We need a rail transfer cart with a powered roller deck for an integrator who is fitting out a customer's warehouse. It takes a pallet off a fixed conveyor on one side, runs along the aisle and rolls the pallet off at another lane. Pallets are 1200 by 1200 mm and weigh up to 3 t. Travel is 20 m/min, and the deck should move a pallet at 10 m/min or more, both ways. Plan on sixty carts a year.

The site is fixed. The track is 15 kg/m rail, 1200 mm between the heads, laid to within 5 mm. Station roller tops are 778 mm above the rail head, and the station frames on either side stand 1900 mm apart. Keep the cart under 2.8 m long over everything, under 2.1 m above the rail (there's pipework) and under 2.6 t empty. It's indoors, dry and dusty, and runs two shifts with no stops for charging. There is 380 V three-phase along the aisle, but no loose cable may lie across it. People walk there, so it has to stop before it hits anyone, and no gap between a roller and a fixed edge may exceed the 5 mm of EN 619. It gets moved by crane, or by a truck with 120 by 50 mm forks set 1050 mm apart. If the power fails, people must be able to push it.

Each cart goes out with a short powered test track, so the integrator can run it over at least 0.6 m before it goes to site. It has to survive hitting either end at full speed, fully loaded, and the floor at the control end must stay clear. We cut, fold, weld, machine and paint in house, and have regular suppliers for castings, forgings, pressings, plastics, gears, heat treatment and plating.

## Design

**What the pallet and the track ask for**

I allow 2.3 t for the cart, so 5.3 t rolls in all, or 5.3 × 9.81 / 4 = 13 kN a wheel on average. With a pallet just rolled on at one side, the nearest wheel takes about 17.5 kN. Reaching 0.33 m/s in 2 s takes 880 N. Rolling resistance, taken as 1.5% of the weight, adds 780 N, so travel needs about 1.7 kN. A full-speed impact brings ½ × 5300 × 0.333² = 294 J.

The deck has two load cases. In the first, a pallet rests on ten or eleven rollers, with under 3 kN on each. In the second, half a pallet lands on one roller at a badly levelled station, which is 14.7 kN. The second case sizes the rollers.

**Where the controls and the power go**

With 1900 mm between station frames, nothing can stand beside the deck. The body is 1800 mm wide, and about 1807 mm over its screw heads. Along the track it divides into a 730 mm housing, 1326 mm of open deck and a 244 mm housing. A cabinet bolted in front of the end wall would push the buffers out by its 330 mm depth, from 2490 to 2820 mm overall, and break the 2.8 m limit. I therefore sink it into a notch in the large housing, with its door at the cart's end.

A battery for two shifts at an average of 0.5 kW holds 8 kWh, which is some 230 kg of lead-acid, and it has to be charged. A trailing cable lies in the aisle. An enclosed four-pole conductor bar avoids both, and its slot faces down to keep dust out. The collector trolley runs in the bar on its own wheels. A fork on the cart tows it, so track errors don't load the shoes.

**Wheels that can be taken out**

One long axle with bearings outside both wheels would be strong enough, but changing one wheel would mean taking out 1.5 m of axle with both wheels on it. Instead each 300 mm wheel sits on a short C45 axle between two spherical roller bearings. Their centres are 265 mm apart and the rail lies almost midway, so 17.5 kN gives 1160 N m. On the 62.5 mm left under the keyway that is about 48 MPa, against some 100 that C45 bears there in fatigue.

The wheels are 42CrMo4 castings, whose treads can be hardened. Each flange has 6 mm of play, for track that is 5 mm out. Two dowels in each pad enter a slot in the axle box and hold the axle square, while shims level the eight seats.

A separate motor on each front wheel would need matched control to stop the cart skewing. I use one gearmotor on the far front axle and a 45 mm line shaft to the near one. The shaft hangs in two gear couplings, so it carries torque only.

The 0.75 kW motor gives 5.12 N m. Through 66:1 at 93% that is 314 N m, or 2.1 kN at the rails against the 1.7 kN needed. Speed is 1400 / 66 × π × 0.3 = 20.0 m/min.

**Rollers and their chains**

There are fifteen rollers of 76 × 4 mm S355 tube at 119 mm pitch. With 14.7 kN spread over 1200 mm of one roller, bending is 3.0 kN m and the stress 196 MPa, under the yield of 355; the turning tube's fatigue is still to be worked out. With the small end's guide at the outer end of its slots, a pallet against it would have its centre 62 mm off the roller's middle, and one 6205 bearing would carry 14.7 × (0.5 + 62 / 1425) = 8.0 kN, just over its static rating of 7.8 kN. I therefore set that guide 30 mm inward, which leaves 32 mm. At the end roller, where a half pallet lands, the guide's flare gives 16 mm more, so the bearing carries up to 14.7 × (0.5 + 48 / 1425) = 7.8 kN, its whole rating. The bearing's middle is only 17.5 mm from the beam's web, which keeps the fixed 25 mm axle at about 89 MPa.

One long chain would touch each sprocket on only a tooth or two. I use short loops from roller to roller, which wrap half of every sprocket. Driving from one end would put the whole pull in the first loop, so a worm gearmotor drives the seventh and eighth rollers and the pull splits both ways.

The motor gives 5.12 × 30 × 0.76 = 117 N m. A 3 t pallet at 5% rolling resistance needs 56 N m. Surface speed is 11.1 m/min.

The roller axles drop into open slots in 8 mm folded beams. Scalloped combs under the housing tops close the space round the rollers' upper halves to 4.5 mm and stop the axles rising out. The combs are open below, so that they lift off, and alone would leave up to √(42.5² + 30²) − 38 = 14 mm there. Scalloped guards on both beams therefore close the lower halves to 4.5 mm, and short strips carry the skirts' upstands on to these guards.

**Frame, skin and lifting**

The chassis is welded S235 hollow section. The 120 × 200 × 12 mm sills see only about 5 MPa from a centred payload: 7.4 kN on a 260 mm overhang. They are heavy for strength, and I keep them for stiff wheel seats. They are the first place to look if mass must come down.

Two 150 × 100 × 8 mm tubes cross the chassis 1050 mm apart and leave 134 × 84 mm for the forks. Four caps take M20 eye bolts through square openings in the housing tops.

Guides stand 1248 mm apart for the 1200 mm pallet. Slots let each move 30 mm inward, and the small end's is set there. If a spring stops the cart from full speed in 30 mm, it peaks at 0.333² / 0.03 = 3.7 m/s², and the pallet could push one guide with 11 kN. Each housing top is therefore screwed to four 20 mm brackets on the roller beam. The guide that is set inward holds by friction: its six M10 screws, tightened to 45 N m, clamp it with 6 × 22 = 132 kN, and even a friction of 0.1 makes that 13 kN.

**How sixty a year shapes the parts**

No press tool pays at this volume, so panels, brackets and roller beams are laser cut, and folded where they need it. Hollow frame members are sawn. Wheels and axle boxes repeat four and eight times a cart, which justifies sand-casting patterns; the boxes have 1.5° of draft. The wheels' axles are turned and ground on their seats. Panel edges within reach of a hand are broken by 0.3 mm before paint.

**Stopping for people and at the track's ends**

A scanning sensor at each end watches a field 1800 mm wide and 400 mm deep at full speed, or 200 mm deep at creep. A safety controller stops travel alone, so a pallet can still be transferred with someone at the door. Three emergency stop buttons cut power to both motors and apply both brakes.

On the test track, limit switches trip 60 mm past a station, and I estimate another 145 mm to stand still. The end stops lie 250 mm past. At the far end two posts carry rubber buffers of 400 J each. Posts at the control end would block the floor, so two sprung chocks on the rails meet the front wheels under the cart. One spring of 150 J behind each would hold 300 J, but the cart brings 294 J and the motor's rotor another ½ × 0.002 × 147² = 22 J. I therefore put two springs end to end behind each chock, which hold 600 J in all.

**Cables, assembly and service**

Cables leave the cabinet floor by glands, and those for supply and motors follow a tray on the fork tubes, clear of the chains. The travel motor's cables cross the cart in clips on a cross member.

The chassis is welded, drilled and painted first. Complete wheel blocks bolt on from below, followed by the line shaft, the roller gearmotor, roller beams, skirts and rollers. The large housing's wall and the complete small housing come next, then the wired cabinet, the large top, the guides and the photocells. The door is hung last.

For service, twelve M8 screws free the line shaft, and a front wheel block can then come down, the far one with its gearmotor. The large top is hoisted off to reach the chains. A shelf on a pivot tensions the two drive chains. A latching hand lever releases the travel brake for pushing, but it lies some 350 mm behind the far skirt.

**Check against the brief**

- 3 t: met for a pallet on ten rollers, at 1.6 kN a bearing against 7.8. Missed when half a pallet lands on one: the bearing sees its full 7.8 kN before any shock, and the axle tilts in it by some 40 minutes of arc, where a 6205 takes about 10. It needs a stiffer axle and a larger bearing, or a station levelling limit that the buyer has yet to agree.
- Travel 20 m/min: met, 20.0 at rated motor speed. Transfer 10 m/min: met, 11.1 both ways.
- Length 2.8 m: met, 2.49 over the buffers. Height 2.1 m: met, 1.86 to the top of the signal tower. Station gap 1900 mm: met, about 1807.
- Roller height 778 mm and the track gauge: met, 960 + 38 − 220 = 778 and 1200 mm.
- Empty mass 2.6 t: estimated at 2.3, to be weighed.
- 5 mm at the rollers: not shown. Nominal gaps along the skirts and round the rollers' ends are 4.5 mm, and 4.8 at a broken edge, which leaves 0.2 for tubes, folds and welds. Adjustable edges or a tolerance sum must settle it, and every cart is gauged.
- Stopping for people: to be tested, empty and loaded.
- No charging and no loose cable: met. Pushing without power: missed for now, since the brake lever is reached only from under the cart or with the skirt off. Loaded, it also takes 780 N and the gearmotor's drag, still to be measured.
- Crane and forks: the forks fit. On a rigid frame two slings may carry all 2.3 t, but two DIN 580 M20 eye bolts hold only 1.7 t at 45°, so stronger eyes are needed before the proof test.
- Test run of 0.6 m: met, 0.75 m between stations. Clear floor at the control end: met with the cart at its first station, where the rails start 30 mm inside its end.
- Dust: the bearings are sealed, but the cabinet's fan blows in unfiltered air and needs an inlet filter.
- End impact: to be tested at the far end, where the buffers hold 800 J against 316 J, and at the control end, where the springs hold 600 J against 316 J. An empty cart's wheels may still climb the chocks there, so higher chocks must be worked out first, and that test is run empty too, with nobody at that end.

Other weak spots remain. The roller loops have fixed centres, so a worn chain is replaced, not tightened. A trough covers the roller loops from below, but the drive chains' hood is open underneath and the couplings are bare. Finger reach to these is unproven, and several cables still lack a grip.

**What is to be done next**

The model that follows has none of these changes yet. All must be made before its release.

1. Bring the brake release to the control end by a pull cable, so that nobody reaches under a cart that can roll. The lever's force and stroke, the cable's route and anchorage, and a latching handle have to be worked out.
2. Measure how far an arm reaches under the skirts, close the drive chains' hood and cover the couplings if they are within reach, and clip the loose cables.
3. Fit stronger lifting eyes and a filter at the fan's inlet, work out higher chocks, and settle the half-pallet case, the roller tubes' fatigue and the 5 mm gaps.

design.py (build123d, millimetres) builds the pieces and their assembly, and ends with product, the parts list, where each made piece names the folder of its shop programs. Its other words: bodies: what moves as one, the first standing still; joins: how the copies of a body hold; joints: a tree, each at 0 in the pose drawn; stops: copies that meet at the end of a range; loops: pins that close a linkage; couples: gears, screws, belts and cables; cables: drawn only; order: each copy with the way it comes from, and how far; show: about six seconds of the product at work; bends: pressed aside as the other moves; carries: the load of its use; yearly: how many are made in a year; spec: the ratings, loads, sizes and flows of such a product; drives: what moves each axis; tools: tool points with their payload. Part 1 of 6:

FILE: design.py
"""Rail transfer cart with a powered roller deck: 3 t, 20 m/min, fed from a conductor bar.

X is travel, from the cabinet end; Y is transfer; Z is up from the workshop floor.
"""

import math

from build123d import *


SIDES = (-1, 1)
UP, DOWN, AHEAD, BACK, FAR, NEAR = (0, 0, 1), (0, 0, -1), (1, 0, 0), (-1, 0, 0), (0, 1, 0), (0, -1, 0)
ON_BASE = (Align.CENTER, Align.CENTER, Align.MIN)
HANGING = (Align.CENTER, Align.CENTER, Align.MAX)

# ---------------------------------------------------------------- standard threads and fasteners
PITCH = {3: 0.5, 4: 0.7, 5: 0.8, 6: 1, 8: 1.25, 10: 1.5, 12: 1.75, 16: 2, 20: 2.5}  # ISO 261 coarse
TAP_DRILL = {3: 2.5, 4: 3.3, 5: 4.2, 6: 5, 8: 6.8, 10: 8.5, 12: 10.2, 16: 14, 20: 17.5}
CLEAR = {3: 3.4, 4: 4.5, 5: 5.5, 6: 6.6, 8: 9, 10: 11, 12: 13.5, 16: 17.5}  # ISO 273 medium
HEXAGON = {5: (8, 3.5, 4.7), 8: (13, 5.3, 6.8), 10: (16, 6.4, 8.4), 12: (18, 7.5, 10.8), 16: (24, 10, 14.8)}  # across flats, head height, nut height
CAP_HEAD = {5: (8.5, 4), 6: (10, 5), 8: (13, 6), 10: (16, 8), 12: (18, 10)}  # diameter, key
PAN_HEAD = {3: (5.6, 2.4), 4: (8, 3.1), 5: (9.5, 3.7)}  # diameter, height
BUTTON_HEAD = {6: (10.5, 3.3, 4), 10: (17.5, 5.5, 6)}  # diameter, height, key
PLAIN_WASHER, WELD_NUT, NUT_PILOT = (10.5, 20, 2), (17, 7), (12.5, 1)  # ISO 7089 M10; DIN 929 M10
SPRING_WASHER = {10: (10.2, 18.1, 2.2), 12: (12.2, 21.1, 2.5), 16: (16.2, 27.4, 3.5)}  # DIN 127 B, pressed flat; smaller screws are set with thread-locker
LOCK_WASHER, NYLON_COLLAR = (8.4, 15, 0.8), {5: 1.5, 16: 4.8}  # DIN 6798 M8; ISO 7040
WELD_HEAD, STUD_LENGTHS = (20, 2), (40, 12)  # M8 weld screws
P_CLIP, CLIP_LINER, CLIP_TAP = (12, 0.8, 5.3), (1.5, 14.4, 4, 275), 14  # band: width, thickness, hole; rubber: thickness, width, straight run, wrap in degrees
THIN_CABLE, MOTOR_CABLE = 6, 10
CLIP_SCREW = {THIN_CABLE: 11.5, MOTOR_CABLE: 13}  # from the cable to its clip's M5 screw
LEAD_IN = 1

# ---------------------------------------------------------------- test track
BEARER = (140, 70, 114, 14)  # 43 kg/m rail: height, head, foot, web
BEARER_X = (720, 1720, 2720, 3720)
BEARER_Y, END_BEARER_Y = (-1370, 900), (-730, 730)
RAIL = (80, 43, 80, 8)  # 15 kg/m running rail
RAIL_X = (30, 3110)
GAUGE = 1200
RAIL_TOP = BEARER[0] + RAIL[0]
RAIL_Y = (GAUGE + RAIL[1]) / 2
TRAVEL = (-250, 1000)  # as far as this length of track goes; on site it is the track's length
STATIONS = (0, 750)  # where it stops to take a load on or off
STOP, STOP_CHOCK, STOP_AXIS = (60, 35, 40), 50, 21  # sprung wheel stops under the cabinet end, where the floor is left free
STOP_SPRING, STOP_BOLT, STOP_THREAD, CHOCK_TAP = (13.5, 40, 98), 280, 49, 26  # two springs end to end behind each chock, 100 long when free; each takes 150 J in 30 mm
BUFFER_POST, POST_HEAD, POST_PAD = (20, 115), 60, (110, 20)  # plate and height of its foot; the small end's buffers meet these posts
POST_BUFFER = (100, 80, 12, 36)  # diameter, length, thread, length of its stud; each takes 400 J, and the loaded cart brings 316 J in all, with its motor's rotor
CONDUCTOR, CONDUCTOR_WALL, CONDUCTOR_SLOT = (2140, 56, 62), 3, 14  # box conductor bar, shut but for a slot underneath
CONDUCTOR_Y, CONDUCTOR_Z, COPPER, COPPER_Z, COPPER_RIB = -464, 196, (2, 12), (44, 22), (4, 3)
HANGER, HANGER_FOOT, HANGER_SCREWS = (40, 3, 8), (90, 5), (48, 76)  # width, wall, lip
FEED_BOX, FEED_ROOM, FEED_TERMINAL, FEED_GAP, BOND_AT, END_SOCKET = (95, 68), 85, (30, 48, 40), 25, 74, 15  # on the bar's far end, where the strips butt against it
TRACK_EARTH, BOND_CLIP_Y = -396, -430  # stud and clip on the third bearer, inboard of the conductor bar and away from the wheels
PLUG, PLUG_AT = (130, 56), (2990, 150)  # IEC 60309, feeds the conductor bar
TARGET_RAIL, TARGET_FLANGE, TARGET_FOOT, TARGET_SCREW = (2060, 102, 3), (15, 27), 75, 55  # Z section that carries the switching magnets
MAGNET, MAGNET_SCREWS, MAGNET_SLOT = (60, 20, 15), 40, 140
OVERRUN = 130  # a limit switch is over its magnet this far past a station; it trips 60 past, and a skid and the brake's delay take 145 more
BEARER_TAP = 22

# ---------------------------------------------------------------- body
LENGTH, WIDTH, HEIGHT, CLEARANCE = 2300, 1800, 750, 50
BOTTOM = RAIL_TOP + CLEARANCE
TOP = BOTTOM + HEIGHT
SKIN, SKIRT = 5, 3
SKIN_R, SKIRT_R = 6, 3  # inner bend radii
EDGE_BREAK = 0.3  # ground on the cut edges that a hand meets, on pieces too large to tumble
INNER = WIDTH / 2 - SKIN  # inside of the housings
SHIM = 2
FRAME = INNER - SHIM  # outside of the welded frame; shims to suit fill the gap at the housings' screws, whose holes are spotted through the panels
SEAM_SHIM, SHIM_EDGE = 30, 12
CORNER = 95  # 45 degree corners of the large housing
DECK = (730, 2056)  # the open deck between the housings
SEAM = (710, 2100)  # where the skirts meet the housings
SEAM_GAP = 1.5
LEDGE_Z, LEDGE = 856, 52
NIP = 4.5
NOTCH = (375, 932, 806)  # for the cabinet: depth, width, height of its sill
WINDOW_PLAY = 2
SKIRT_SCREW_X = [SEAM[0] + 28 + k * (SEAM[1] - SEAM[0] - 56) / 4 for k in range(5)]
SKIRT_SCREW_Z, LOW_SCREW_Z, LEDGE_SCREW_Y = 836, 290, 862
SEAM_SCREW, SEAM_SCREW_Z = 18, (535, 787, 997)  # from the seam; heights
LOW_SCREW_X = ((125, 400, SEAM[0] - SEAM_SCREW), (SEAM[1] + SEAM_SCREW, 2260))
HATCH = 72  # square openings over the lifting points
COMB_Z, COMB_PLAY = 930, 1
TOP_LUG, LUG_SCREW_Y = (40, 40, 52), 858  # angles that tie the large top to its wall: width, legs
TOP_EYES = (510, 300)  # M10 nuts for eye bolts, over the large top's centre of gravity; it is hoisted off for the chains
HOOD, HOOD_AT = (45, 70, 55), ((215, 475), (-120, 430))  # depth, width, height; y and top of each
RANGEFINDER, OBSTACLE_SENSOR, SCAN_WINDOW = (40, 50, 95), (45, 44, 40), (10, 20)  # the window's radius and height; it looks past the hoods to both sides
FIELDS = (400, 200)  # depth of the obstacle field at full speed and at creep; it is as wide as the cart, and centred on it
SENSOR_SCREW_PITCH, SENSOR_LEAD_HOLE = 30, 14
BUFFER_Y, BUFFER_Z, BUFFER_OUT, BUFFER_D, BUFFER_HEAD, BUFFER_R = 700, 480, 95, 60, (84, 22), (4, 6)
BUFFER_WINDOW = 70  # square openings round the stems
RUBBER_SPRING, BUFFER_STUD = (75, 50, 12, 37), 40  # diameter, length, thread, length of its own stud

# ---------------------------------------------------------------- guides and sensors on the housings
GUIDE_LENGTH, GUIDE_HEIGHT, GUIDE_PROUD = 1730, 65, 24  # the face stands out over the deck; with the guide at the outer end of its slots, its flares end flush with the housing
GUIDE_FLARE, GUIDE_ANGLE, GUIDE_CLIP = 90, 15, 20
GUIDE_FOOT, GUIDE_EAR = 66, (100, 80)
GUIDE_POINTS = (-700, 0, 700)
GUIDE_SCREW, GUIDE_SLOT = (54, 22), 30  # behind the face; to each side of a gusset; the slots let a guide be set in for narrower loads
GUIDE_SET = (0, 30)  # how far each guide is set in; the small end's keeps a pallet near the rollers' middle, for their bearings' sake
GUIDE_BLOCK = (50, 70, 20)
GUSSET = (80, 25)  # depth, clipped corner
PROFILE, PROFILE_LENGTH, PROFILE_CAP = 40, 492, 4  # 40 x 40 profile with 8 mm slots
SLOT, SLOT_LIP, SLOT_DEEP, SLOT_INSIDE, PROFILE_CORE, PROFILE_R = 8.2, 4.5, 12.2, 20, 6.8, 4
PROFILE_X, PROFILE_SCREW = (555, 2272), 170
PROFILE_Y = WIDTH / 2 - PROFILE_CAP - PROFILE_LENGTH / 2
POST, POST_FOOT, POST_SCREW = (28, 100), 38, 26
PHOTOCELL, PHOTOCELL_Z, PHOTOCELL_SCREWS, PHOTOCELL_PLUG = (22, 12, 34), 72, 24, (10, 8)
PHOTOCELL_Y = (-830, -630, 570, 650)
REFLECTOR_POST, REFLECTOR, REFLECTOR_Z = (50, 82), (44, 9), 60
GROMMET_X, GROMMET_Y, GROMMET = 615, (-634, 770), (25, 19, 32)  # hole, bore, rim

# ---------------------------------------------------------------- chassis but for the fork tubes and lifting caps
FORK, FORK_X, FORK_Z = (150, 100, 8), (430, 1480), 437
SILL, SILL_Y, SILL_X = (120, 200, 12), 735, (90, 2210)
SILL_Z = FORK_Z + FORK[1] / 2  # underside
CROSS, CROSS_X, CROSS_Z = (100, 140, 12), (150, 1000, 1320, 1560, 2150), 597
CROSS_LENGTH = 2 * SILL_Y - SILL[0]
CROSS_UNDER = CROSS_Z - CROSS[1] / 2
MOTOR_BEARER, MOTOR_BEARER_Z = (220, 80, 9), 550
WEB_X = (640, 2100)  # inner faces of the roller beams
DECK_BEAM, DECK_LENGTH = (160, 160, 10), 1740
DECK_BEAM_TOP = SILL_Z + SILL[1] + DECK_BEAM[1]
DECK_BAR, DECK_BAR_BACK = (70, 20), 45
DECK_BOLT_BACK, DECK_BOLT_Y = 50, (-775, -415, -60, 60, 415, 775)
SQUARE = (60, 60, 6)  # posts and legs
LIFT_X, LIFT_Y, LIFT_CAP = (FORK_X[0], 2212), 512, (100, 20)
LIFT_CAP_Z = TOP - SKIN - LIFT_CAP[1]
AXLE_PAD = (290, 110, 20)
POST_TIE = (36, 120)  # welded between a front post and the deck beam, against the pull of the slings
BUFFER_PAD, BUFFER_PAD_LOW, VENT = (200, 265, 20), 60, 22
CABINET_BEARER, CABINET_BEARER_Y, CABINET_BEARER_X, CABINET_BOLT_X = (60, 20), 330, 60, (100, 250)
CHASSIS_EARTH = (-140, 775)
UPRIGHT, UPRIGHT_SHOULDER, UPRIGHT_TOP = (80, 10), 848, 1011
SMALL_BOX, TOP_RAIL, BOTTOM_RAIL = (40, 40, 4), (60, 40, 6), (12, 40)
STAY_Z = (535, 640)
BOTTOM_RAIL_X = (110, 2280)
TORQUE_EYE, TORQUE_PLATE, TORQUE_LUG = (280, 100), 12, (70, 10)  # eye from the axle, along X and Z
TORQUE_BUSH, BUSH_SQUEEZE = (16.2, 40, 36), 1
COLLECTOR_PLATE, COLLECTOR_Z, COLLECTOR_BOLTS = (300, 10), 310, 36
TOW_FORK, TOW_PIN, TOW_REACH, TOW_Z = (70, 8), (16, 90), 60, 168  # the collector's pin slides 20 mm and more each way in the fork, and rises and falls in its slot
TROLLEY, TROLLEY_Z, TROLLEY_WHEEL, TROLLEY_NECK, TROLLEY_BOX = (170, 30, 46), 8, (20, 6, 68), (130, 11, 10), (150, 44, 36)
COLLECTOR_TERMINAL, COLLECTOR_GLAND, SHOE, SHOE_X = (130, 30, 16), (20, 15, 12), (20, 14, 8), (18, 30, 42, 54)
LIMIT_SWITCH, LIMIT_X = (40, 66, 40), 120  # so far apart that neither meets the other's magnet
TRAY, TRAY_X, TRAY_Y, TRAY_WINDOW = (120, 35, 2), (215, 2190), -230, (1200, 160, 80)
CLIP_Y, CLIP_Z = (-100, 130), {MOTOR_CABLE: 570, THIN_CABLE: 610}  # the travel motor's and the encoder's cables cross the cart on the middle cross member

# ---------------------------------------------------------------- wheelsets
AXLE_X = (720, 1920)
WHEEL_D, FLANGE_D, HUB_D, RIM_BORE = 300, 340, 120, 240
FLANGE_PLAY, FLANGE_FACE, FLANGE_TAPER = 6, 29, 4  # the play is at each rail, for track laid to 5 mm in gauge
HUB_Y, HUB_LENGTH = GAUGE / 2 - FLANGE_PLAY - FLANGE_FACE, 100  # inner face of a hub
RIM, WHEEL_WEB = (8, 95), (35, 68)  # along the axle, from the hub's inner face
RECESS_DRAFT, RECESS_R, TREAD_R = 5, 8, 4
AXLE_Z = RAIL_TOP + WHEEL_D / 2
WHEEL_BORE, WHEEL_SEAT, AXLE_COLLAR = 70, 70.07, (80, 10)  # H7/s6; each wheel is shrunk on a short axle of its own, against the collar
AXLE_SEAT, AXLE_LEAD, SHOULDER_R = 55.02, (2, 0.4), 1  # m6 under the bearings; 13 kN on a wheel bend the axle with 35 MPa
AXLE_KEY, SHAFT_KEY = (20, 12, 80, 7.5, 4.9), (14, 9, 63, 5.5, 3.8)  # DIN 6885: width, height, length, depth in the shaft, depth in the hub
WHEEL_BEARING, BEARING_OUT, BEARING_EDGE = (55, 100, 25), 70, 1.5  # a 22211 this far to each side of the hub
AXLE_SEAL, COVER_SEAL = (65, 85, 10), (50, 72, 8)
LINE_SHAFT, SHAFT_GAP, SEAL_LAND_END = 45, 3, 165  # the shaft floats between two couplings; the axles step down to its size this far from their hubs
COUPLING_HUB, COUPLING_FLANGE, COUPLING_SCREWS = (70, 70), (138, 14), (118, 6)  # gear couplings: diameter and length; bolt circle and count of the M8 screws
COUPLING_SLEEVE, COUPLING_TEETH = (96, 48, 72), (2, 40, 14, 0.2)  # diameter, length, bore of the lip; module, count, width, backlash at each flank
COUPLING_SEAL, HUB_SCREW = (3, 75, 4, 42), (8, 15)  # O-ring: cord, its groove's diameter, width and place; M8 set screw: length, from the hub's back
END_PLATE, END_TAP = (64, 10), 30
BOX_OUT, BOX_D, BOX_HEIGHT, BOX_FOOT, BOX_LIP = (25, 110), 150, 95, (270, 28), (68, 10)  # a box lies between these distances from the hub
BOX_BOLTS, BOX_SPOT, BOX_DRAFT, BOX_FILLET = (220, 42), (34, 23), 1.5, 10  # bolt grid; spot face and the foot left under it
BOX_SHIMS = (1.5, 0.5)  # one of each as drawn; each pack is made up to suit, until all eight seats are level within 0.25
DOWEL, DOWEL_PITCH, DOWEL_HOLE = (12, 30), 50, 11.98  # ISO 2338; their holes are reamed after welding, through one jig that spans the chassis
DOWEL_SLOT = (12.05, 10)  # milled along the axle in each box's base: the dowels hold the axle square to the track, and the box slides to set the gauge
NIPPLE_AT, NIPPLE_SPOT, NIPPLE_TAP = (72, 52), 14, 9  # under the box, behind the bearing: greased from below the skirts
COVER, COVER_SCREWS, COVER_FLOAT, COVER_TAP, SEAL_COVER = (146, 18, 88, 7), 125, 0.3, 18, (54, 12)  # diameter, flange, recess, floor; bore and floor of the open one
TRAVEL_RATIO, HOLLOW_SHAFT, REDUCER_BOSS, REDUCER_SCREWS, TRAVEL_FLANGE = 66, (80, 210), (150, 100), 120, 237
GEARBOX_KEY = (14, 9, 125, 5.5, 3.8)  # DIN 6885
WHEEL_BEAM_Y = 495  # carries the inner boxes

# ---------------------------------------------------------------- roller deck
CHAIN_PITCH, CHAIN_ROLLER, CHAIN_PIN, CHAIN_PLATE = 15.875, 10.16, 5.08, 14.7  # ISO 606 10B-1
CHAIN_WIDTHS = (9.65, 13.28, 16.6, 19.6)  # between the inner plates, over them, over the outer plates, over the pins
TEETH, TOOTH, TIP_D, TIP_TAPER, ROLLER_SEAT, FLANK_R = 15, 9.1, 83, (6, 1.5), 5.2, 20
PITCH_R = CHAIN_PITCH / 2 / math.sin(math.pi / TEETH)
LOOP_SPAN, DRIVE_SPAN = 7.5, 16.5  # pitches between the sprockets: loops of 30 and 48 links
ROLLERS, ROLLER_D, ROLLER_WALL, ROLLER_Z = 15, 76, 4, 960  # seamless precision tube, EN 10305-1 E355, ordered to its bore of 68 +0.2
ROLLER_PITCH = LOOP_SPAN * CHAIN_PITCH
ROLLER_Y = [(k - (ROLLERS - 1) / 2) * ROLLER_PITCH for k in range(ROLLERS)]
SPAN = WEB_X[1] - WEB_X[0]
ROWS, HUB_FACE, NECK_D = (24, 50), 3, 58  # along a roller, from the beam's web
HUB_NOSE = (64, 13)  # thickens the sprocket hub over its circlip groove: diameter, and where it ends
COLLAR, IDLE_COLLAR, SPIGOT, SPIGOT_PLAY, HUB_BORE = (66, 74), 40, 22, 0.1, 46  # both welds lie well behind the bearings' seats
ROLLER_BEARING, INNER_RING = (25, 52, 15), 33.6  # 6205, sealed and greased for life
BEARING_FACE = 10  # close to the web, so that the rated load tilts the axle in the bearing by only 8 minutes of arc
BEARING_SEAT = 51.98  # N7, since the outer ring turns under the load
END_FLOAT = 1  # at each end, so that a roller drops in freely
ROLLER_SLEEVE = (25.1, 32, BEARING_FACE - END_FLOAT)
CIRCLIP = (55, 2.15, 2)  # DIN 472 52: groove, its width, ring thickness
AXLE_FLATS, AXLE_REACH, AXLE_SLOT, SLOT_FLARE = 22, 12, 22.5, 3  # the flats drop into slots in the beams, with 0.3 of room after paint; round seats centre them, and the combs keep them there
SCALLOP = ROLLER_D + 2 * NIP
ROLLER_BEAM, ROLLER_BEAM_R = (80, 118, 8), 10
TOP_BRACKET, BRACKET_HEAD, BRACKET_TAP = (70, 20), (-30, 0), 18  # each top is screwed to four of these, which take the thrust on its guide
TOP_SCREW_BACK, TOP_SCREW_Y = 15, (-860, -180, 180, 860)
CHAIN_GUARD, GUARD_Z, GUARD_WINDOW = (82, 65), 895, (38, 60, 200)  # trough under the chains; its upstand ends level with the rollers' axes
IDLE_GUARD, GUARD_STRIP = (36, 65), (11, 60)  # angle under the rollers' other ends; strips that carry the skirts' upstands on to both guards
GUARD_PLAY, DRIVE_GUARD, DRIVE_GUARD_SLOT = 2, (72, 243), (92, 20)  # hood round the drive chains; the sprocket leaves through its slot with the gearmotor
DRIVEN = 6  # the worm gearmotor drives this roller and the next
DRIVE_TILT = math.degrees(math.asin(LOOP_SPAN / 2 / DRIVE_SPAN))
WORM_AT = (800, ROLLER_Y[DRIVEN] + ROLLER_PITCH / 2, ROLLER_Z - DRIVE_SPAN * CHAIN_PITCH * math.cos(math.radians(DRIVE_TILT)))
WORM_RATIO, WORM_CENTRES, WORM_CASE, WORM_FLANGE, WORM_FOOT, WORM_BOLTS = 30, 75, (112, 172, 86, 119), 128, (172, 12), (144, 120)
WORM_SHAFT, WORM_KEY, DRIVE_FACE, DRIVE_HUB_END, SET_SCREW, SET_SCREW_Z = 28, (8, 7, 50, 4, 3.3), 12, 80, 10, 68
SHELF, PIVOT_BACK, PIVOT_TUBE, PIVOT_BOLT = (190, 340, 12), 150, (30, 6.5, 201), (220, 44)  # the shelf tilts on this tube to tension the chains
JACKS, JACK_LENGTH = (60, ROLLER_PITCH), 80  # one bolt pulls it down, one locks against it; a socket reaches both between two rollers
SHELF_Z = WORM_AT[2] - WORM_CASE[2] - SHELF[2]
PIVOT_AT = (WORM_AT[0], WORM_AT[1] - PIVOT_BACK, SHELF_Z - PIVOT_TUBE[0] / 2)

# ---------------------------------------------------------------- brake motor IEC 80 B5
MOTOR_FLANGE, MOTOR_BOLTS, MOTOR_SPIGOT, MOTOR_SHAFT = (200, 12), 165, (130, 3.5), (19, 40)
MOTOR_D, MOTOR_BODY, MOTOR_BORE, STATOR, ROTOR_D = 156, (-42, -197), 122, (-160, -80), 74
TERMINAL_BOX = (98, 124, -120)  # side, top from the axis, middle along the motor
BRAKE_D, BRAKE_DISC, BRAKE_PLATE, BRAKE_LENGTH, BRAKE_SCREWS = 103, 7, 6, 43, 90
BRAKE_LEVER, BRAKE_YOKE, LEVER_SLOT = (10, 250, -218), (8, 14), (40, 12)  # the travel brake's hand release: rod, reach, place along the motor; it is reached behind the far skirt
COWL_END, ENCODER = -285, (58, 40)
MOTOR_TORQUE, MOTOR_RPM, OVERLOAD = 5.12, 1400, 1.5

# ---------------------------------------------------------------- control cabinet
CABINET, CABINET_X, CABINET_Z, SHEET = (330, 880, 900), 35, 830, 2
RETURN, RELIEF = 35, 3  # the lip round the door opening
DOOR_X, DOOR_DEPTH, DOOR_INSET, GASKET = 10, 20, 2, (12, 7)
HINGE_AT, HINGE_Z, HINGE = (18, -430), (980, 1580), (10, 6, 24)  # concealed hinges: knuckle, pin, leaf height
DOOR_OPEN = 95
DOOR_STAY, STAY_ON_DOOR, STAY_ON_FLOOR, DOOR_STAY_Z = (18, 4, 8), (23, -280), (70, -200), 870  # slotted arm: width, thickness, pins; it ends the door's swing
END_STOP_AT = ((-780, 930), (780, 930))  # stop buttons on the small end
TOWER_AT, TOWER_D, TOWER_STALK, TOWER_KNUCKLE = (308, 410), 50, 18, (44, 28, 47)  # signal tower; its knuckle's diameter, width and height
TOWER_BASE, TOWER_LENS = (120, 167), 62  # above the roof
LOCK_AT, LOCK_CAM = (380, 1285), 42
STOP_AT, LAMP_AT, BUTTONS_AT = (325, 1472), (335, 1535), ((345, 1378), (290, 1378), (235, 1378))
OPERATOR_HOLE = 22.3  # IEC 60947-5-1
STOP_DISC, STOP_RIM = (60, 2), (52, 20)  # the yellow disc under a stop button; bore and height of its raised rim
SCREEN_AT, SCREEN, SCREEN_CUT, SCREEN_SCREWS = (60, 1225), (190, 250, 25), (150, 210), (170, 230)
FAN_AT, FAN, FAN_OPENING, FAN_SCREWS = (165, 997), (140, 25), 108, 124.5
FILTER_AT, FILTER, FILTER_OPENING = (200, 1570), (150, 10), 108  # on the far side
GLAND_AT = [(x, TRAY_Y + first + 45 * k) for x, first in ((312, -45), (235, -23)) for k in range(3)] + [(312, CHASSIS_EARTH[0]), (312, -100)]
FLOOR_STRAP = (300, 40, 5)  # spreads the cabinet's bolts over its floor
ANTENNA, ANTENNA_AT = (50, 20, 16, 12), (120, 1700)  # diameter, height, thread and its length; on the back
GLAND_HOLE = 20.2
DOOR_EARTH, FLOOR_EARTH = (-300, 1220), (265, -80)
PANEL, PANEL_X, PANEL_Z, PANEL_STUDS = (780, 790, 4), 340, 1275, (740, 750)  # the mounting plate and all on it
ROW_Z, DUCT_Z = (950, 1100, 1350, 1615), (1020, 1180, 1520)  # 75 mm of free air above and below the inverters
RISER_Z = 1280  # the risers' slots lie in line with the ducts
DIN_RAIL, DIN_SCREWS = (35, 27, 7.5, 1, 640), 610  # EN 60715 TH35
DUCT, DUCT_LENGTH, RISER_LENGTH, DUCT_SLOT, DUCT_SCREW_IN, RISER_Y = (40, 60, 2), 660, 600, (8, 20), 30, 352
INVERTER, INVERTER_Y, INVERTER_FLANGE, INVERTER_SCREWS, INVERTER_SCREW_SIDE = (90, 150, 145), (-240, -120), 3, 166, 30
RESISTOR, RESISTOR_Y, RESISTOR_SCREWS = (60, 130, 30), 20, 146  # for the travel inverter
SWITCHGEAR = {  # width, height, depth, poles, row, places along the row
    "Terminal strip": (250, 56, 46, 40, 0, (-180,)),
    "Isolator": (54, 84, 72, 3, 1, (-280,)),
    "Contactor": (45, 78, 90, 4, 1, (-200, -140)),
    "Breaker": (54, 84, 72, 3, 1, (-60, 0, 60)),
    "Brake relay": (27, 78, 66, 2, 1, (140, 180)),
    "Power supply": (63, 124, 114, 5, 3, (-260,)),
    "PLC": (130, 100, 76, 20, 3, (-120,)),
    "Safety relay": (45, 100, 114, 6, 3, (20,)),
    "Radio link": (40, 110, 90, 2, 3, (120,)),
    "Travel monitor": (90, 100, 114, 12, 3, (220,)),
}
SPLITTER, SPLITTER_Z, SPLITTER_SCREWS = (190, 50, 26), 740, 170  # sensor distribution box


# ================================================================ sketches that several pieces share
def box_section(width, height, wall):
    """Cold-formed hollow section, EN 10219."""
    with BuildSketch() as section:
        RectangleRounded(width, height, 2 * wall)
        RectangleRounded(width - 2 * wall, height - 2 * wall, wall, mode=Mode.SUBTRACT)
    return section.sketch


def outline(corners):
    """A polygon; a corner with a third number is rounded to that radius."""
    with BuildSketch() as shape:
        with BuildLine():
            Polyline(*[c[:2] for c in corners], close=True)
        make_face()
        for corner in corners:
            if len(corner) == 3:
                fillet(shape.vertices().sort_by_distance((*corner[:2], 0))[0], corner[2])
    return shape.sketch


def strip(path, thickness, radius):
    """The section of a folded sheet: one face follows the path, and the metal lies to its left."""
    points = [Vector(p) for p in path]
    ways = [(b - a).normalized() for a, b in zip(points, points[1:])]
    face, back = [], []
    for point, before, after in zip(points, ways[:1] + ways, ways + ways[-1:]):
        across = (before + after).rotate(Axis.Z, 90) * (thickness / (1 + before.dot(after)))
        turn = before.cross(after).Z
        radii = [(), ()] if abs(turn) < 1e-6 else [(radius + thickness,), (radius,)][:: 1 if turn > 0 else -1]
        face.append((point.X, point.Y, *radii[0]))
        back.append((point.X + across.X, point.Y + across.Y, *radii[1]))
    return outline(face + back[::-1])


def half_section(corners):
    """Half the section of a turned piece, as radius and z."""
    return Plane.XZ * outline(corners)


def ring(bore, outside, start, end):
    return half_section([(bore / 2, start), (outside / 2, start), (outside / 2, end), (bore / 2, end)])


def tapped_hole(d, depth):
    """A blind thread below z = 0, with the drill run three pitches deeper."""
    core, drilled = TAP_DRILL[d] / 2, depth + 3 * PITCH[d]
    with BuildPart() as hole:
        revolve(half_section([(0, 0), (d / 2, 0), (d / 2, -depth), (core, -depth), (core, -drilled), (0, -drilled - 0.6 * core)]), Axis.Z)
    return hole.part


def facing(point, way, across=None):
    """A place whose z axis points that way."""
    return Plane(origin=point, z_dir=way, x_dir=across or (FAR if abs(way[0]) > 0.5 else AHEAD)).location


def cut_edges(panel, *ways):
    """The outline and the windows of a panel, on each side of its sheet whose largest flat looks one of these ways."""
    faces = panel.faces().sort_by(SortBy.AREA, reverse=True)
    side = [next(f for f in faces if f.normal_at() == Vector(way)) for way in ways]
    for face in side:  # a side runs on round the bends
        for edge in face.outer_wire().edges():
            side += [f for f in faces if f not in side and edge in f.edges() and f.normal_at(edge @ 0.5) == face.normal_at(edge @ 0.5)]
    edges = [edge for face in side for edge in face.edges()]
    return [edge for edge in edges if edges.count(edge) == 1 and not edge.is_closed]


def grid(x, y):
    return [(a * x / 2, b * y / 2) for a in SIDES for b in SIDES]


# ================================================================ chassis: MAG welded, then painted
FORK_LENGTH = 2 * FRAME - 2
WHEEL_BEAM_LENGTH = CROSS_X[4] - CROSS_X[3] - CROSS[0]
MOTOR_BEARER_LENGTH = 2 * WHEEL_BEAM_Y - SILL[0]
TIE_THICKNESS = WEB_X[0] - DECK_BEAM[0] - LIFT_X[0] - SQUARE[0] / 2
CABINET_BEARER_LENGTH = WEB_X[0] - DECK_BEAM[0] - CABINET_BEARER_X
POST_LENGTHS = (LIFT_CAP_Z - SILL_Z, LIFT_CAP_Z - DECK_BEAM_TOP)
LEG_LENGTH = CABINET_Z - CABINET_BEARER[1] - CROSS_Z - CROSS[1] / 2
STAY_LENGTH = FRAME - UPRIGHT[1] - SILL_Y - SILL[0] / 2
TOP_RAIL_LENGTH = SEAM[1] - SEAM[0] - UPRIGHT[0]
TOP_RAIL_Z = LEDGE_Z - SKIRT - TOP_RAIL[1] / 2
SKIRT_X = sum(SEAM) / 2


def make_sill():
    with BuildPart() as sill:
        extrude(Plane.YZ * box_section(*SILL), SILL_X[1] - SILL_X[0], dir=AHEAD)
    return sill.part


def make_wheel_beam():
    with BuildPart() as beam:
        extrude(Plane.YZ * box_section(*SILL), WHEEL_BEAM_LENGTH, dir=BACK)
    return beam.part


def make_fork_tube():
    with BuildPart() as tube:
        extrude(Plane.XZ * box_section(*FORK), FORK_LENGTH / 2, both=True)
        with Locations((0, TRAY_Y, FORK[1] / 2)):
            Hole(6 / 2, FORK[2] + 1)  # M6, for the cable tray
        chamfer(tube.faces().filter_by(Axis.Y).edges(), EDGE_BREAK)
    return tube.part


def make_cross_member():
    with BuildPart() as member:
        extrude(Plane.XZ * box_section(*CROSS), CROSS_LENGTH / 2, both=True)
        with Locations(facing((0, 0, -CROSS[1] / 2), DOWN)):
            Hole(CLEAR[8] / 2, CROSS[2] + 1)  # vent
        with Locations(*[facing((-CROSS[0] / 2, y, z + CLIP_SCREW[d] - CROSS_Z), BACK) for y in CLIP_Y for d, z in CLIP_Z.items()]):
            Hole(5 / 2, CROSS[2] + 1)  # M5, for cable clips
    return member.part


def make_motor_bearer():
    width, height, wall = MOTOR_BEARER
    with BuildPart() as bearer:
        with BuildSketch(Plane.YZ):
            Rectangle(width, height, align=(Align.CENTER, Align.MIN))
            with Locations((0, wall)):
                Rectangle(width - 2 * wall, height, align=(Align.CENTER, Align.MIN), mode=Mode.SUBTRACT)
        extrude(amount=MOTOR_BEARER_LENGTH / 2, both=True)
        with Locations((WORM_AT[1] + JACKS[1], JACKS[0] / 2, wall)):
            Hole(12 / 2, wall)  # M12, for the bolt that pulls
        for side, d in zip(SIDES, (16, CLEAR[16])):  # the pivot bolt is screwed into the farther flange
            with Locations(facing((PIVOT_AT[1], side * width / 2, PIVOT_AT[2] - MOTOR_BEARER_Z), (0, side, 0))):
                Hole(d / 2, wall)
    return bearer.part


def make_deck_beam():
    with BuildPart() as beam:
        extrude(Plane.XZ * box_section(*DECK_BEAM), DECK_LENGTH / 2, both=True)
        with Locations(*[facing((-DECK_BEAM[0] / 2, s * SPLITTER_SCREWS / 2, SPLITTER_Z - DECK_BEAM_TOP + DECK_BEAM[1] / 2), BACK) for s in SIDES]):
            Hole(5 / 2, DECK_BEAM[2] + 1)  # M5, for the sensor box
    return beam.part


def make_deck_bar():
    with BuildPart() as bar:
        Box(DECK_BAR[0], DECK_LENGTH, DECK_BAR[1], align=ON_BASE)
        with Locations(*[(DECK_BAR_BACK - DECK_BOLT_BACK, y, DECK_BAR[1]) for y in DECK_BOLT_Y]):
            Hole(12 / 2)  # M12
    return bar.part


def make_front_post():
    with BuildPart() as post:
        extrude(box_section(*SQUARE), POST_LENGTHS[0], dir=UP)
    return post.part


def make_post_tie():
    with BuildPart() as tie:
        Box(*POST_TIE, TIE_THICKNESS, align=ON_BASE)
    return tie.part


def make_rear_post():
    with BuildPart() as post:
        extrude(box_section(*SQUARE), POST_LENGTHS[1], dir=UP)
    return post.part


def make_lifting_cap():
    with BuildPart() as cap:
        with BuildSketch():
            RectangleRounded(LIFT_CAP[0], LIFT_CAP[0], 10)
            Circle(20 / 2, mode=Mode.SUBTRACT)  # M20, for a DIN 580 eye bolt
        extrude(amount=LIFT_CAP[1])
    return cap.part


def make_axle_pad():
    with BuildPart() as pad:
        with BuildSketch():
            RectangleRounded(*AXLE_PAD[:2], 10)
            with Locations(*grid(*BOX_BOLTS)):
                Circle(16 / 2, mode=Mode.SUBTRACT)  # M16
            with GridLocations(0, DOWEL_PITCH, 1, 2):
                Circle(DOWEL_HOLE / 2, mode=Mode.SUBTRACT)
        extrude(amount=AXLE_PAD[2])
    return pad.part


def make_buffer_pad():
    with BuildPart() as pad:
        with BuildSketch():
            with Locations((0, BUFFER_PAD[1] / 2 - BUFFER_PAD_LOW)):
                RectangleRounded(*BUFFER_PAD[:2], 10)
            Circle(RUBBER_SPRING[2] / 2, mode=Mode.SUBTRACT)  # M12
            with Locations((0, SILL_Z + SILL[1] / 2 - BUFFER_Z)):
                Circle(VENT / 2, mode=Mode.SUBTRACT)  # vents the sill
        extrude(amount=BUFFER_PAD[2])
    return pad.part


def make_cabinet_bearer():
    with BuildPart() as bearer:
        Box(CABINET_BEARER_LENGTH, *CABINET_BEARER, align=(Align.MIN, Align.CENTER, Align.CENTER))
        with Locations(*[(x - CABINET_BEARER_X, 0) for x in CABINET_BOLT_X]):
            Hole(8 / 2)  # M8
    return bearer.part


def make_cabinet_leg():
    with BuildPart() as leg:
        extrude(box_section(*SQUARE), LEG_LENGTH, dir=UP)
        with Locations(facing((SQUARE[0] / 2, 0, LEG_LENGTH / 2), AHEAD)):
            Hole(CLEAR[5] / 2, SQUARE[2] + 1)  # vent
    return leg.part


def make_upright():
    """Carries both panels at a seam; x = 0 is the seam, and the housing lies at -x."""
    half, low = UPRIGHT[0] / 2, BOTTOM_RAIL[1]
    shoulder, top = UPRIGHT_SHOULDER - BOTTOM, UPRIGHT_TOP - BOTTOM
    with BuildPart() as upright:
        extrude(outline([(-half, low), (half, low), (half, shoulder), (0, shoulder, 5), (0, top, 5), (-half, top, 5)]), UPRIGHT[1] / 2, both=True)
        with Locations(*[(-SEAM_SCREW, z - BOTTOM) for z in SEAM_SCREW_Z], (SKIRT_SCREW_X[0] - SEAM[0], SKIRT_SCREW_Z - BOTTOM)):
            Hole(6 / 2)  # M6
    return upright.part


def make_short_upright():
    """At the large housing, whose upper screw holds the top instead."""
    with BuildPart() as upright:
        with Locations((0, BOTTOM_RAIL[1])):
            Box(UPRIGHT[0], UPRIGHT_SHOULDER - BOTTOM - BOTTOM_RAIL[1], UPRIGHT[1], align=(Align.CENTER, Align.MIN, Align.CENTER))
        with Locations(*[(-SEAM_SCREW, z - BOTTOM) for z in SEAM_SCREW_Z[:-1]], (SKIRT_SCREW_X[0] - SEAM[0], SKIRT_SCREW_Z - BOTTOM)):
            Hole(6 / 2)  # M6
    return upright.part


def make_stay():
    with BuildPart() as stay:
        extrude(box_section(*SMALL_BOX), STAY_LENGTH, dir=UP)
        with Locations(facing((SMALL_BOX[0] / 2, 0, STAY_LENGTH / 2), AHEAD)):
            Hole(CLEAR[5] / 2, SMALL_BOX[2] + 1)  # vent
    return stay.part


def make_top_rail():
    with BuildPart() as rail:
        extrude(Plane.YZ * box_section(*TOP_RAIL), TOP_RAIL_LENGTH / 2, both=True)
        for x in SKIRT_SCREW_X[1:-1]:
            with Locations(facing((x - SKIRT_X, -TOP_RAIL[0] / 2, SKIRT_SCREW_Z - TOP_RAIL_Z), NEAR), (x - SKIRT_X, FRAME - TOP_RAIL[0] / 2 - LEDGE_SCREW_Y, TOP_RAIL[1] / 2)):
                Hole(6 / 2, TOP_RAIL[2] + 1)  # M6
    return rail.part


def make_bottom_rail():
    with BuildPart() as rail:
        Box(BOTTOM_RAIL_X[1] - BOTTOM_RAIL_X[0], *BOTTOM_RAIL, align=(Align.MIN, Align.CENTER, Align.CENTER))
        with Locations(*[facing((x - BOTTOM_RAIL_X[0], 0, 0), NEAR) for x in (*LOW_SCREW_X[0], *SKIRT_SCREW_X, *LOW_SCREW_X[1])]):
            Hole(6 / 2)  # M6
    return rail.part


def make_torque_lug():
    half, rise = TORQUE_LUG[0] / 2, CROSS_UNDER - AXLE_Z - TORQUE_EYE[1]
    with BuildPart() as lug:
        extrude(outline([(-half, -30, 25), (half, -30, 25), (half, rise), (-half, rise)]), TORQUE_LUG[1] / 2, both=True)
        Hole(CLEAR[16] / 2)
    return lug.part


def make_collector_plate():
    half, neck, rise = COLLECTOR_PLATE[0] / 2, CROSS[0] / 2 - 2 * CROSS[2], CROSS_UNDER - COLLECTOR_Z
    with BuildPart() as plate:
        extrude(outline([(-half, -35, 10), (half, -35, 10), (half, 35, 10), (neck, 90, 20), (neck, rise), (-neck, rise), (-neck, 90, 20), (-half, 35, 10)]), COLLECTOR_PLATE[1], dir=UP)
        with GridLocations(COLLECTOR_BOLTS, 0, 2, 1):
            Hole(8 / 2)  # M8, tow fork
        with Locations(*grid(2 * LIMIT_X, SENSOR_SCREW_PITCH)):
            Hole(5 / 2)  # M5, limit switches
    return plate.part


def make_tow_fork():
    """Hangs from the collector plate, and drops over the collector's pin."""
    half, slot, pin = TOW_FORK[0] / 2, TOW_PIN[0] / 2 + 0.5, TOW_Z - COLLECTOR_Z
    tip = pin - TOW_PIN[0]
    with BuildPart() as fork:
        extrude(outline([(-half, 20, 5), (-half, tip, 5), (-slot - 5, tip), (-slot, tip + 5), (-slot, pin + 25, 5), (slot, pin + 25, 5), (slot, tip + 5), (slot + 5, tip), (half, tip, 5), (half, 20, 5)]), TOW_FORK[1], dir=UP)
        with GridLocations(COLLECTOR_BOLTS, 0, 2, 1):
            Hole(CLEAR[8] / 2)
    return fork.part


def make_cable_tray():
    width, height, t = TRAY
    with BuildPart() as tray:
        extrude(Plane.YZ * strip([(-width / 2, height), (-width / 2, 0), (width / 2, 0), (width / 2, height)], t, t), TRAY_X[1] - TRAY_X[0], dir=AHEAD)
        with BuildSketch():
            with Locations(*[(x - TRAY_X[0], 0) for x in FORK_X]):
                Circle(CLEAR[6] / 2)
            with Locations((TRAY_WINDOW[0] - TRAY_X[0], 0)):
                SlotOverall(*TRAY_WINDOW[1:])  # the collector's and the switches' cables come up here
        extrude(amount=t, mode=Mode.SUBTRACT)
    return tray.part


MAGNET_X = [CROSS_X[2] + s * (LIMIT_X + OVERRUN) + station for s, station in zip(SIDES, STATIONS)]
COLLECTOR_FACE = CONDUCTOR_Y + TOW_REACH + TOW_FORK[1] / 2 + COLLECTOR_PLATE[1]
MAGNET_Y = COLLECTOR_FACE + LIMIT_SWITCH[2] / 2
LINE_BEARERS = BEARER_X[:3]  # those under the running rails


def make_target_rail(as_cut=False):
    """Lies on the track's bearers, under the lane of the limit switches."""
    (length, height, t), (near, web) = TARGET_RAIL, TARGET_FLANGE
    with BuildPart() as rail:
        extrude(Plane.YZ * strip([(-near, height - t), (web, height - t), (web, 0), (TARGET_FOOT, 0)], t, t), length / 2, both=True)
        with BuildSketch():
            with Locations(*[(x - BEARER_X[1], TARGET_SCREW) for x in LINE_BEARERS]):
                Circle(CLEAR[8] / 2)
            with Locations(*[(x - BEARER_X[1], 0) for x in MAGNET_X]):
                SlotOverall(MAGNET_SLOT, CLEAR[5])
        extrude(amount=height, mode=Mode.SUBTRACT)
        if not as_cut:
            chamfer(cut_edges(rail.part, NEAR, FAR), EDGE_BREAK)
    return rail.part


def make_wheel_stop():
    """Welded on the rail; the chock's bolt slides through it."""
    with BuildPart() as stop:
        Box(*STOP, align=(Align.MAX, Align.CENTER, Align.MIN))
        with Locations(facing((0, 0, STOP_AXIS), AHEAD)):
            Hole(CLEAR[12] / 2)
    return stop.part


def make_stop_chock():
    """Slides on the rail's head; x = 0 is the face that the wheel meets."""
    with BuildPart() as chock:
        Box(STOP_CHOCK, *STOP[1:], align=(Align.MAX, Align.CENTER, Align.MIN))
        with Locations(facing((-STOP_CHOCK, 0, STOP_AXIS), BACK)):
            add(tapped_hole(12, CHOCK_TAP), mode=Mode.SUBTRACT)
    return chock.part


POST_X = LENGTH + BUFFER_OUT + TRAVEL[1] + POST_BUFFER[1] + POST_PAD[1]


def make_buffer_post(as_cut=False):
    """Stands on the last two bearers, with its foot under the cart; the origin lies behind its pad, on the buffer's axis."""
    start, end = BEARER_X[2] - BEARER[1] / 2 - POST_X, BEARER_X[3] + BEARER[1] / 2 - POST_X
    base, half, stud = BEARER[0] - BUFFER_Z, POST_PAD[0] / 2 - 8, POST_BUFFER[3] - POST_PAD[1] + 6
    foot, toe = base + BUFFER_POST[1], base + 2 * BUFFER_POST[0]
    with BuildPart() as post:
        extrude(outline([(start, base), (end, base), (end, toe, 20), (POST_HEAD, half, 20), (0, half), (0, 10), (stud, 10, 5), (stud, -10, 5), (0, -10), (0, foot, 80), (start / 2, foot), (start, toe, 20)]), BUFFER_POST[0] / 2, both=True)
        if not as_cut:
            chamfer(cut_edges(post.part, UP, DOWN), EDGE_BREAK)
    return post.part


def make_post_pad():
    with BuildPart() as pad:
        with BuildSketch():
            RectangleRounded(POST_PAD[0], POST_PAD[0], 10)
            Circle(POST_BUFFER[2] / 2, mode=Mode.SUBTRACT)  # M12
        extrude(amount=POST_PAD[1])
    return pad.part


# ================================================================ wheelsets; z runs outward along the axle
WHEEL_SECTION = [
    (WHEEL_BORE / 2 + LEAD_IN, 0), (HUB_D / 2 - RECESS_DRAFT, 0), (HUB_D / 2, WHEEL_WEB[0], RECESS_R), (RIM_BORE / 2, WHEEL_WEB[0], RECESS_R), (RIM_BORE / 2 + RECESS_DRAFT, RIM[0]),
    (FLANGE_D / 2 - 3, RIM[0]), (FLANGE_D / 2, RIM[0] + 3), (FLANGE_D / 2, FLANGE_FACE - FLANGE_TAPER - 3), (FLANGE_D / 2 - 3, FLANGE_FACE - FLANGE_TAPER),
    (WHEEL_D / 2, FLANGE_FACE, TREAD_R), (WHEEL_D / 2, RIM[1] - 3), (WHEEL_D / 2 - 3, RIM[1]),
    (RIM_BORE / 2 + RECESS_DRAFT, RIM[1]), (RIM_BORE / 2, WHEEL_WEB[1], RECESS_R), (HUB_D / 2, WHEEL_WEB[1], RECESS_R), (HUB_D / 2 - RECESS_DRAFT, HUB_LENGTH),
    (WHEEL_BORE / 2 + LEAD_IN, HUB_LENGTH), (WHEEL_BORE / 2, HUB_LENGTH - LEAD_IN), (WHEEL_BORE / 2, LEAD_IN),
]
BOX_LENGTH = BOX_OUT[1] - BOX_OUT[0]
BOX_SEAT = BOX_OUT[1] - BEARING_OUT  # depth of the bearing's shoulder
COVER_PILOT, COVER_SPIGOT = WHEEL_BEARING[1] - 0.06, BOX_SEAT - WHEEL_BEARING[2] - COVER_FLOAT
AXLE_END = BEARING_OUT + WHEEL_BEARING[2] - 2  # from the hub; the end plate bears on the inner ring
DRIVE_ENDS = (SEAL_LAND_END + COUPLING_HUB[1], SEAL_LAND_END + HOLLOW_SHAFT[1] + COUPLING_HUB[1])  # from the hub: the near axle, and the far one that carries the gearmotor
GEARBOX_IN = SEAL_LAND_END + HOLLOW_SHAFT[1] / 2  # from the hub to the gearbox's middle
COUPLING_Y = [s * (HUB_Y - end) for s, end in zip(SIDES, DRIVE_ENDS)]  # where their flanges meet
SHAFT_LENGTH = COUPLING_Y[1] - COUPLING_Y[0] - 2 * SHAFT_GAP
KEY_IN = COUPLING_HUB[1] / 2  # from a shaft's end to the middle of its key
KEY_Y = [s * (SHAFT_LENGTH / 2 - KEY_IN) for s in SIDES]


def make_wheel():
    with BuildPart() as wheel:
        revolve(half_section(WHEEL_SECTION), Axis.Z)
        Box(WHEEL_BORE / 2 + AXLE_KEY[4], AXLE_KEY[0], HUB_LENGTH, align=(Align.MIN, Align.CENTER, Align.MIN), mode=Mode.SUBTRACT)
    return wheel.part


def axle_steps(*steps):
    """Corners of a stepped shaft toward its end, as radius and distance; each step is a diameter and where it ends, and has a filleted root and a lead-in."""
    (lead, drop), corners, start = AXLE_LEAD, [], steps[0][1]
    for d, end in steps[1:]:
        corners += [(d / 2, start, SHOULDER_R), (d / 2, end - lead), (d / 2 - drop, end)]
        start = end
    return corners


def axle_sides(drive_end=None):
    """Both halves of an axle's section, each from the collar to its end."""
    outer = axle_steps((AXLE_COLLAR[0], 0), (WHEEL_SEAT, HUB_LENGTH), (AXLE_SEAL[0], HUB_LENGTH + BEARING_OUT), (AXLE_SEAT, HUB_LENGTH + AXLE_END))
    ends = [(AXLE_SEAT, BEARING_OUT + WHEEL_BEARING[2]), (COVER_SEAL[0], SEAL_LAND_END), (LINE_SHAFT, drive_end)] if drive_end else [(AXLE_SEAT, AXLE_END)]
    inner = [(r, -z, *rest) for r, z, *rest in axle_steps(AXLE_COLLAR, (AXLE_SEAL[0], BEARING_OUT), *ends)]
    return [(AXLE_COLLAR[0] / 2, 0), *outer], [(AXLE_COLLAR[0] / 2, -AXLE_COLLAR[1]), *inner]


def keyway(d, key, z):
    """A closed keyway along z, toward +x."""
    with BuildPart() as slot:
        with BuildSketch(Plane((d / 2 - key[3], 0, z), x_dir=UP, z_dir=AHEAD)):
            SlotOverall(key[2], key[0])
        extrude(amount=key[1])
    return slot.part


def make_axle(drive_end=None):
    outer, inner = axle_sides(drive_end)
    with BuildPart() as axle:
        revolve(half_section([(0, inner[-1][1]), *inner[::-1], *outer, (0, outer[-1][1])]), Axis.Z)
        add(keyway(WHEEL_BORE, AXLE_KEY, HUB_LENGTH / 2), mode=Mode.SUBTRACT)
        with Locations((0, 0, HUB_LENGTH + AXLE_END)):
            add(tapped_hole(16, END_TAP), mode=Mode.SUBTRACT)
        if drive_end:
            add(keyway(LINE_SHAFT, SHAFT_KEY, KEY_IN - drive_end), mode=Mode.SUBTRACT)
        else:
            with Locations(facing((0, 0, -AXLE_END), DOWN)):
                add(tapped_hole(16, END_TAP), mode=Mode.SUBTRACT)
    return axle.part


def make_drive_axle():
    """Its inner end runs on through the cover to the coupling."""
    return make_axle(DRIVE_ENDS[0])


def make_motor_axle():
    """Its inner end carries the gearmotor, between the shoulder and the coupling."""
    with BuildPart() as axle:
        add(make_axle(DRIVE_ENDS[1]))
        add(keyway(LINE_SHAFT, GEARBOX_KEY, -GEARBOX_IN), mode=Mode.SUBTRACT)
    return axle.part

def make_line_shaft():
    """Bright bar h9. It hangs in the crowned teeth of its two couplings, and so carries torque but no bending."""
    with BuildPart() as shaft:
        Cylinder(LINE_SHAFT / 2, SHAFT_LENGTH)
        chamfer(shaft.edges().filter_by(GeomType.CIRCLE), LEAD_IN)
        for z in KEY_Y:
            add(keyway(LINE_SHAFT, SHAFT_KEY, z), mode=Mode.SUBTRACT)
    return shaft.part


def box_outline(grow=0, stock=0):
    """The axle box seen along the axle, base toward +y; grow is its draft, stock what is milled off the base."""
    r, foot, under = BOX_D / 2 + grow, BOX_FOOT[0] / 2 + grow, BOX_HEIGHT - BOX_FOOT[1] - grow
    with BuildSketch() as shape:
        with BuildLine():
            Polyline((r, 0), (r, under), (foot, under), (foot, BOX_HEIGHT + stock), (-foot, BOX_HEIGHT + stock), (-foot, under), (-r, under), (-r, 0))
            ThreePointArc((-r, 0), (0, -r), (r, 0))
        make_face()
        corners = shape.vertices().filter_by_position(Axis.Y, under - 1, under + 1).sort_by(lambda v: abs(v.X))
        fillet(corners[:2], BOX_FILLET - grow)
        fillet(shape.vertices().filter_by_position(Axis.Y, under - 1, under + 1).sort_by(lambda v: abs(v.X))[-2:], BOX_FILLET / 2 + grow)
    return shape.sketch


def make_axle_box():
    """The cover's face is z = 0, and the casting narrows toward the wheel."""
    bore, seal = WHEEL_BEARING[1] / 2, AXLE_SEAL[1] / 2
    with BuildPart() as box:
        loft([box_outline(), Pos(0, 0, -BOX_LENGTH) * box_outline(-BOX_LENGTH * math.tan(math.radians(BOX_DRAFT)))], ruled=True)
        revolve(half_section([(0, 0), (bore + LEAD_IN, 0), (bore, -LEAD_IN), (bore, -BOX_SEAT), (seal + LEAD_IN, -BOX_SEAT), (seal, -BOX_SEAT - LEAD_IN), (seal, BOX_LIP[1] - BOX_LENGTH),
                              (BOX_LIP[0] / 2, BOX_LIP[1] - BOX_LENGTH), (BOX_LIP[0] / 2, -BOX_LENGTH), (0, -BOX_LENGTH)]), Axis.Z, mode=Mode.SUBTRACT)
        with PolarLocations(COVER_SCREWS / 2, 4, 45):
            add(tapped_hole(8, COVER_TAP), mode=Mode.SUBTRACT)
        with Locations(*[facing((x, BOX_HEIGHT - BOX_SPOT[1], z - BOX_LENGTH / 2), NEAR) for x, z in grid(*BOX_BOLTS)]):
            Cylinder(BOX_SPOT[0] / 2, BOX_FILLET, align=ON_BASE, mode=Mode.SUBTRACT)
            Hole(CLEAR[16] / 2, BOX_SPOT[1])
        flank = [(DOWEL_SLOT[0] / 2, BOX_HEIGHT - DOWEL_SLOT[1]), (DOWEL_SLOT[0] / 2, BOX_HEIGHT - LEAD_IN), (DOWEL_SLOT[0] / 2 + LEAD_IN, BOX_HEIGHT)]
        extrude(outline(flank + [(-x, y) for x, y in flank[::-1]]), BOX_LENGTH, dir=DOWN, mode=Mode.SUBTRACT)
        with Locations(facing((0, -NIPPLE_AT[0], -NIPPLE_AT[1]), NEAR)):
            Cylinder(NIPPLE_SPOT / 2, BOX_FILLET, align=ON_BASE, mode=Mode.SUBTRACT)
            Hole(6 / 2, NIPPLE_TAP)  # M6 grease nipple
            Hole(TAP_DRILL[6] / 2, NIPPLE_AT[0])
    return box.part


def cover_rim(floor):
    """A cover's section from the floor of its recess, round the spigot, to its outer face."""
    (outside, flange, recess, _), spigot = COVER, COVER_PILOT / 2
    return [(recess / 2, flange - floor), (recess / 2, -COVER_SPIGOT), (spigot - LEAD_IN, -COVER_SPIGOT), (spigot, LEAD_IN - COVER_SPIGOT), (spigot, 0), (outside / 2, 0), (outside / 2, flange - 2), (outside / 2 - 2, flange)]


def make_box_cover():
    with BuildPart() as cover:
        revolve(half_section([(0, COVER[1] - COVER[3]), *cover_rim(COVER[3]), (0, COVER[1])]), Axis.Z)
        with PolarLocations(COVER_SCREWS / 2, 4, 45):
            Hole(CLEAR[8] / 2)
    return cover.part


def seal_seat():
    seat, face = COVER_SEAL[1] / 2, COVER[1]
    return [(seat + LEAD_IN / 2, face), (seat, face - LEAD_IN / 2), (seat, face - COVER_SEAL[2]), (SEAL_COVER[0] / 2, face - COVER_SEAL[2]), (SEAL_COVER[0] / 2, face - SEAL_COVER[1])]


def make_seal_cover():
    with BuildPart() as cover:
        revolve(half_section(cover_rim(SEAL_COVER[1]) + seal_seat()), Axis.Z)
        with PolarLocations(COVER_SCREWS / 2, 4, 45):
            Hole(CLEAR[8] / 2)
    return cover.part


def make_end_plate():
    with BuildPart() as plate:
        revolve(ring(CLEAR[16], END_PLATE[0], 0, END_PLATE[1]), Axis.Z)
    return plate.part


def make_shim(thickness=BOX_SHIMS[0]):
    with BuildPart() as shim:
        with BuildSketch():
            RectangleRounded(BOX_FOOT[0], BOX_LENGTH, 5)
            with Locations(*grid(*BOX_BOLTS)):
                Circle(CLEAR[16] / 2, mode=Mode.SUBTRACT)
            with GridLocations(0, DOWEL_PITCH, 1, 2):
                Circle(CLEAR[DOWEL[0]] / 2, mode=Mode.SUBTRACT)
        extrude(amount=thickness)
    return shim.part


def make_thin_shim():
    return make_shim(BOX_SHIMS[1])


def make_torque_arm():
    reach, big, small = math.hypot(*TORQUE_EYE), REDUCER_BOSS[0] / 2 + 5, TORQUE_BUSH[1] / 2 + 16
    lean = math.degrees(math.atan2(TORQUE_EYE[1], TORQUE_EYE[0]))
    flank = Vector(1, 0).rotate(Axis.Z, math.degrees(math.acos((big - small) / reach)))
    a, b = flank * big, Vector(reach, 0) + flank * small
    with BuildPart() as arm:
        with BuildSketch(Rot(0, 0, lean)):
            with BuildLine():
                Line(a, b)
                ThreePointArc(b, (reach + small, 0), (b.X, -b.Y))
                Line((b.X, -b.Y), (a.X, -a.Y))
                ThreePointArc((a.X, -a.Y), (-big, 0), a)
            make_face()
        extrude(amount=TORQUE_PLATE, dir=UP)
        Hole(HOLLOW_SHAFT[0] / 2 + 1)
        with Locations(TORQUE_EYE):
            Hole(TORQUE_BUSH[1] / 2)
        with PolarLocations(REDUCER_SCREWS / 2, 4, 45):
            Hole(CLEAR[12] / 2)
    return arm.part


# ================================================================ roller deck; z runs along a roller from the beam's web
SPIGOT_D = ROLLER_D - 2 * ROLLER_WALL - SPIGOT_PLAY
SEAT_END = BEARING_FACE + ROLLER_BEARING[2]
TUBE_LENGTH = SPAN - COLLAR[1] - IDLE_COLLAR
BEAM_Z = DECK_BEAM_TOP + DECK_BAR[1]  # underside of the roller beams


def make_roller_beam():
    foot, height, t = ROLLER_BEAM
    half, top = AXLE_SLOT / 2, BEAM_Z + height - ROLLER_Z
    with BuildSketch() as slot:
        Circle(ROLLER_BEARING[0] / 2)
        Rectangle(AXLE_SLOT, 2 * top, mode=Mode.INTERSECT)
        add(outline([(-half, 0), (half, 0), (half, top - SLOT_FLARE), (half + SLOT_FLARE, top), (-half - SLOT_FLARE, top), (-half, top - SLOT_FLARE)]))
    with BuildPart() as beam:
        extrude(Plane.XZ * strip([(-foot, 0), (0, 0), (0, height)], t, ROLLER_BEAM_R), DECK_LENGTH / 2, both=True)
        with BuildSketch(Plane.YZ):
            with Locations(*[(y, ROLLER_Z - BEAM_Z) for y in ROLLER_Y]):
                add(slot.sketch)
        extrude(amount=-t, mode=Mode.SUBTRACT)
        with Locations(*[(-DECK_BOLT_BACK, y, t) for y in DECK_BOLT_Y]):
            Hole(CLEAR[12] / 2, t)
    return beam.part


def make_top_bracket():
    """Welded into the roller beam's angle; x = 0 is the web's inner face, y = 0 the beam's underside."""
    (depth, thickness), (back, front), (_, height, t) = TOP_BRACKET, BRACKET_HEAD, ROLLER_BEAM
    top, heel = TOP - SKIN - BEAM_Z, t + ROLLER_BEAM_R
    with BuildPart() as bracket:
        extrude(outline([(-depth, t), (-heel, t), (-t, heel), (-t, height + 2), (front, height + 2), (front, top), (back, top), (-depth, t + thickness)]), thickness / 2, both=True)
        with Locations(facing((-TOP_SCREW_BACK, top, 0), FAR)):
            add(tapped_hole(10, BRACKET_TAP), mode=Mode.SUBTRACT)
    return bracket.part
